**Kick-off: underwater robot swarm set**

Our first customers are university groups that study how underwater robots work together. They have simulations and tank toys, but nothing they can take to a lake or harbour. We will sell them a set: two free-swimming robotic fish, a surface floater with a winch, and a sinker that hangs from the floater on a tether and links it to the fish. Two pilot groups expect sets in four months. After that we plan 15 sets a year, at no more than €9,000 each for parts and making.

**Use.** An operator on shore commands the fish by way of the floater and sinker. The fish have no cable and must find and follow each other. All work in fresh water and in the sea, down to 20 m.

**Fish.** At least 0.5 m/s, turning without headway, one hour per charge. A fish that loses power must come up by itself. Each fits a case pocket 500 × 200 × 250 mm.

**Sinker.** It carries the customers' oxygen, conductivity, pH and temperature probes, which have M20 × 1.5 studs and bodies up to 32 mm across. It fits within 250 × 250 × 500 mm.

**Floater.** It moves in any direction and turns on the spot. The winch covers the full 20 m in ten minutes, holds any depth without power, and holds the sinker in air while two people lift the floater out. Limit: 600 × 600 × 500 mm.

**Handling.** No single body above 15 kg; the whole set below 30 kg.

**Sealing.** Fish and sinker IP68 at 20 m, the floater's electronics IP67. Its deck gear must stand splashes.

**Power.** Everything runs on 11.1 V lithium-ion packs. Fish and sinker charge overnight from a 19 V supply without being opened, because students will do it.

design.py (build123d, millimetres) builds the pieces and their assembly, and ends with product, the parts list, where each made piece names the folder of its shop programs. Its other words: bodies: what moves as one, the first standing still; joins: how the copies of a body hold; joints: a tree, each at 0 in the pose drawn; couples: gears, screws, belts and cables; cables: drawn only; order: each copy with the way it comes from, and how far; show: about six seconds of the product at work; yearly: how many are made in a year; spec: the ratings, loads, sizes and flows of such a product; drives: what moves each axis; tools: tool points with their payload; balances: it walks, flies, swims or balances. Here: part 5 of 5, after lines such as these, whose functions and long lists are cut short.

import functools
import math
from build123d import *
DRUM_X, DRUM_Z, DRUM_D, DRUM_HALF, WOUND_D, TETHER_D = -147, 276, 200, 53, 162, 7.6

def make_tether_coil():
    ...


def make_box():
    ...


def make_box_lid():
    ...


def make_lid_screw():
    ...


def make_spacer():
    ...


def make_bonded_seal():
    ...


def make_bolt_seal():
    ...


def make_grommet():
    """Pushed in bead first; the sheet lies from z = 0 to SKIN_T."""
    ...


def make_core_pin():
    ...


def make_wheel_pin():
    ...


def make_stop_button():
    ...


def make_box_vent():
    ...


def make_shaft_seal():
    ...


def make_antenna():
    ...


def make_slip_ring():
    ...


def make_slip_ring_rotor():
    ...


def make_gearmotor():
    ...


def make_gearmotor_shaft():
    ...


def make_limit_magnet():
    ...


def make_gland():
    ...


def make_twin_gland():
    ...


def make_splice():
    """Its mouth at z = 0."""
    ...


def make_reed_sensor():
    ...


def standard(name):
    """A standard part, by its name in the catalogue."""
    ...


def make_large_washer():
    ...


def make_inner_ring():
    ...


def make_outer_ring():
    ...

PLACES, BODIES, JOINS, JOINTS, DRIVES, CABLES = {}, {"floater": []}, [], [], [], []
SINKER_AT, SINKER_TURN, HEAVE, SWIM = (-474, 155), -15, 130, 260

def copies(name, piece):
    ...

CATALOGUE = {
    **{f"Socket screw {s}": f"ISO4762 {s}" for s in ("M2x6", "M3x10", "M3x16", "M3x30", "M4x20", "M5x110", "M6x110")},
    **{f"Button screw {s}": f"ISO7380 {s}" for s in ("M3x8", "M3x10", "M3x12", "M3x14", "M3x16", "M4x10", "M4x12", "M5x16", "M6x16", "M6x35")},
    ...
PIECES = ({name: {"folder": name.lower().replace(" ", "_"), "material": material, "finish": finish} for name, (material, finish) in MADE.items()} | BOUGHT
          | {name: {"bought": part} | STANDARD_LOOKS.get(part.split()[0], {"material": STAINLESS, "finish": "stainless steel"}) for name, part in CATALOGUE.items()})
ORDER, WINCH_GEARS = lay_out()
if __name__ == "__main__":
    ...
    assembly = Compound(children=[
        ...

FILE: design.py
        *copies("Tether splice", make_splice()),  # Tether splice
        *copies("Tether coil", make_tether_coil()),  # Tether coil
        *copies("Box", make_box()),  # Box
        *copies("Box lid", make_box_lid()),  # Box lid
        *copies("Lid screw", make_lid_screw()),  # Lid screw
        *copies("Spacer", make_spacer()),  # Spacer
        *copies("Bonded seal", make_bonded_seal()),  # Bonded seal
        *copies("Bolt seal", make_bolt_seal()),  # Bolt seal
        *copies("Grommet", make_grommet()),  # Grommet
        *copies("Core pin", make_core_pin()),  # Core pin
        *copies("Wheel pin", make_wheel_pin()),  # Wheel pin
        *copies("Shaft seal", make_shaft_seal()),  # Shaft seal
        *copies("Large washer", make_large_washer()),  # Large washer
        *copies("Stop button", make_stop_button()),  # Stop button
        *copies("Box vent", make_box_vent()),  # Box vent
        *copies("Antenna", make_antenna()),  # Antenna
        *copies("Slip ring", make_slip_ring()),  # Slip ring
        *copies("Slip ring rotor", make_slip_ring_rotor()),  # Slip ring rotor
        *copies("Gearmotor", make_gearmotor()),  # Gearmotor

        *copies("Gearmotor shaft", make_gearmotor_shaft()),  # Gearmotor shaft
        *copies("Limit magnet", make_limit_magnet()),  # Limit magnet
        *copies("Gland", make_gland()),  # Gland
        *copies("Twin gland", make_twin_gland()),  # Twin gland
        *copies("Reed sensor", make_reed_sensor()),  # Reed sensor
        *copies("Bearing inner ring", make_inner_ring()),  # Bearing inner ring
        *copies("Bearing outer ring", make_outer_ring()),  # Bearing outer ring
        *copies("Socket screw M2x6", standard(CATALOGUE["Socket screw M2x6"])),  # Socket screw M2x6
        *copies("Socket screw M3x10", standard(CATALOGUE["Socket screw M3x10"])),  # Socket screw M3x10
        *copies("Socket screw M3x16", standard(CATALOGUE["Socket screw M3x16"])),  # Socket screw M3x16
        *copies("Socket screw M3x30", standard(CATALOGUE["Socket screw M3x30"])),  # Socket screw M3x30
        *copies("Socket screw M4x20", standard(CATALOGUE["Socket screw M4x20"])),  # Socket screw M4x20
        *copies("Socket screw M5x110", standard(CATALOGUE["Socket screw M5x110"])),  # Socket screw M5x110
        *copies("Socket screw M6x110", standard(CATALOGUE["Socket screw M6x110"])),  # Socket screw M6x110
        *copies("Button screw M3x8", standard(CATALOGUE["Button screw M3x8"])),  # Button screw M3x8
        *copies("Button screw M3x10", standard(CATALOGUE["Button screw M3x10"])),  # Button screw M3x10
        *copies("Button screw M3x12", standard(CATALOGUE["Button screw M3x12"])),  # Button screw M3x12
        *copies("Button screw M3x14", standard(CATALOGUE["Button screw M3x14"])),  # Button screw M3x14
        *copies("Button screw M3x16", standard(CATALOGUE["Button screw M3x16"])),  # Button screw M3x16
        *copies("Button screw M4x10", standard(CATALOGUE["Button screw M4x10"])),  # Button screw M4x10
        *copies("Button screw M4x12", standard(CATALOGUE["Button screw M4x12"])),  # Button screw M4x12
        *copies("Button screw M5x16", standard(CATALOGUE["Button screw M5x16"])),  # Button screw M5x16
        *copies("Button screw M6x16", standard(CATALOGUE["Button screw M6x16"])),  # Button screw M6x16
        *copies("Button screw M6x35", standard(CATALOGUE["Button screw M6x35"])),  # Button screw M6x35
        *copies("Pan screw M2x5", standard(CATALOGUE["Pan screw M2x5"])),  # Pan screw M2x5
        *copies("Pan screw M2.5x5", standard(CATALOGUE["Pan screw M2.5x5"])),  # Pan screw M2.5x5
        *copies("Tapping screw 2.2x6.5", standard(CATALOGUE["Tapping screw 2.2x6.5"])),  # Tapping screw 2.2x6.5
        *copies("Tapping screw 2.2x9.5", standard(CATALOGUE["Tapping screw 2.2x9.5"])),  # Tapping screw 2.2x9.5
        *copies("Tapping screw 2.9x9.5", standard(CATALOGUE["Tapping screw 2.9x9.5"])),  # Tapping screw 2.9x9.5
        *copies("Tapping screw 2.9x13", standard(CATALOGUE["Tapping screw 2.9x13"])),  # Tapping screw 2.9x13
        *copies("Tapping screw 2.9x19", standard(CATALOGUE["Tapping screw 2.9x19"])),  # Tapping screw 2.9x19
        *copies("Tapping screw 3.5x13", standard(CATALOGUE["Tapping screw 3.5x13"])),  # Tapping screw 3.5x13
        *copies("Tapping screw 3.5x19", standard(CATALOGUE["Tapping screw 3.5x19"])),  # Tapping screw 3.5x19
        *copies("Lock nut M4", standard(CATALOGUE["Lock nut M4"])),  # Lock nut M4
        *copies("Lock nut M5", standard(CATALOGUE["Lock nut M5"])),  # Lock nut M5
        *copies("Lock nut M6", standard(CATALOGUE["Lock nut M6"])),  # Lock nut M6
        *copies("Washer M5", standard(CATALOGUE["Washer M5"])),  # Washer M5
        *copies("Washer M6", standard(CATALOGUE["Washer M6"])),  # Washer M6
        *copies("Thin nut M10", standard(CATALOGUE["Thin nut M10"])),  # Thin nut M10
        *copies("Thin nut M12", standard(CATALOGUE["Thin nut M12"])),  # Thin nut M12
        *copies("Set screw M4x6", standard(CATALOGUE["Set screw M4x6"])),  # Set screw M4x6
        *copies("Hex screw M4x30", standard(CATALOGUE["Hex screw M4x30"])),  # Hex screw M4x30
        *copies("O-ring 87x3", standard(CATALOGUE["O-ring 87x3"])),  # O-ring 87x3
        *copies("O-ring 97x3", standard(CATALOGUE["O-ring 97x3"])),  # O-ring 97x3
        *copies("O-ring 80x1.5", standard(CATALOGUE["O-ring 80x1.5"])),  # O-ring 80x1.5
        *copies("O-ring 88x1.5", standard(CATALOGUE["O-ring 88x1.5"])),  # O-ring 88x1.5
        *copies("Standoff M2.5x6", standard(CATALOGUE["Standoff M2.5x6"])),  # Standoff M2.5x6
        *copies("Standoff M2.5x8", standard(CATALOGUE["Standoff M2.5x8"])),  # Standoff M2.5x8
        *copies("Standoff M2.5x12", standard(CATALOGUE["Standoff M2.5x12"])),  # Standoff M2.5x12
        *copies("Standoff M2.5x18", standard(CATALOGUE["Standoff M2.5x18"])),  # Standoff M2.5x18
        *copies("Dowel 4x12", standard(CATALOGUE["Dowel 4x12"])),  # Dowel 4x12
        *copies("E-clip 12", standard(CATALOGUE["E-clip 12"])),  # E-clip 12
    ])

PROPELLERS = [drive["joint"] for drive in DRIVES if "propeller" in drive["joint"]]


def spinning(angle):
    return {name: angle for name in PROPELLERS}


product = {
    "name": "Underwater robot swarm set: two fish, floater with winch, tethered sinker",
    "yearly": 15,
    "pieces": PIECES,
    "bodies": BODIES,
    "joins": JOINS,
    "joints": JOINTS,
    "couples": [WINCH_GEARS],
    "drives": DRIVES,
    "balances": True,
    "tools": [{"on": "Tether coil-1", "at": [DRUM_X + (WOUND_D - TETHER_D) / 2, 0, DRUM_Z], "payload_kg": 5.3}],  # the sinker, in air
    # Fish: pack 11.1 V, 15 A -> fuse 10 A -> main MOSFET -> motor controller (3 motors, 2.7 A each; one lead each through the rear cap)
    #   and a 5 V 3 A converter -> computer, three cameras, modem and transducer, two LED strips, inertial module, depth sensor, leak probe.
    #   A hand magnet at the starboard reed turns it on, and the 5 V rail then holds the MOSFET on; at the port reed the magnet breaks that hold.
    # Sinker: pack 11.1 V -> fuse 5 A -> red switch and MOSFET -> tether interface, and a 5 V 3 A converter -> computer, modem and transducer,
    #   four probes, depth sensor, echo sounder, leak sensor, and two LED strips behind their ballast resistors.
    # Fish and sinker are charged shut: 19 V 1.2 A -> capped socket -> diode, which keeps the socket's pins dead -> charger board -> fuse -> pack.
    #   The charger gives 1.5 A up to 12.6 V (4.2 V a cell), ends at 0.14 A, and rests while the pack's thermistor reads under 0 or over 50 C.
    #   The floater's pack is unplugged and charged where it lies, through its own lead, with the lid off.
    # Floater: pack 11.1 V, 30 A -> fuse 15 A -> red stop button and MOSFET (1.4 milliohm, 0.5 W at 14 A) -> motor controller (4 motors, 2.7 A each; one black cable each),
    #   two winch relays 10 A, tether interface (0.5 A resettable fuse; yellow cable, slip ring, tether), and a 5 V 3 A converter -> computer, inertial module, radio and antenna.
    # Winch: relays -> resettable fuse -> gearmotor, 1.25 A rated and 2.5 A peak; its black cable also brings the encoder and both limit sensors.
    #   Their thin cores have resettable fuses of their own: 0.1 A on the encoder's 5 V, 0.2 A on the sensors' 12 V.
    #   Each limit sensor is in series with one relay's coil, so it stops that direction without the supervisor.
    #   A shunt gives the supervisor the motor's current: afloat, it drops the relays at 40 N of pull, before the deck's edge goes under.
    #   There is no brake coil: the worm holds the load.
    # Data: radio -> floater's computer -> blue Ethernet lead -> tether interface -> tether -> tether interface -> blue lead -> sinker's computer -> modem.
    "cables": CABLES,
    "order": ORDER,
    "show": [{"move": {"winch": -90, "sinker heave": HEAVE, "right fish swim": SWIM} | spinning(1080), "seconds": 2.5, "steady": True},
             {"move": {"winch": 0, "sinker heave": 0, "left fish swim": SWIM} | spinning(2160), "seconds": 2.5, "steady": True},
             {"move": {"winch": 180} | spinning(3240), "seconds": 2, "steady": True}],
    "spec": {"grams": 22000,
             "volts": 11.1,
             "ip": 68,  # fish and sinker, to 20 m; the floater's box is IP67, and its winch only splash-proof
             "loads": [{"joint": "winch", "newton_metres": 7.5}]},  # nearly twice the sinker's weight in air
}
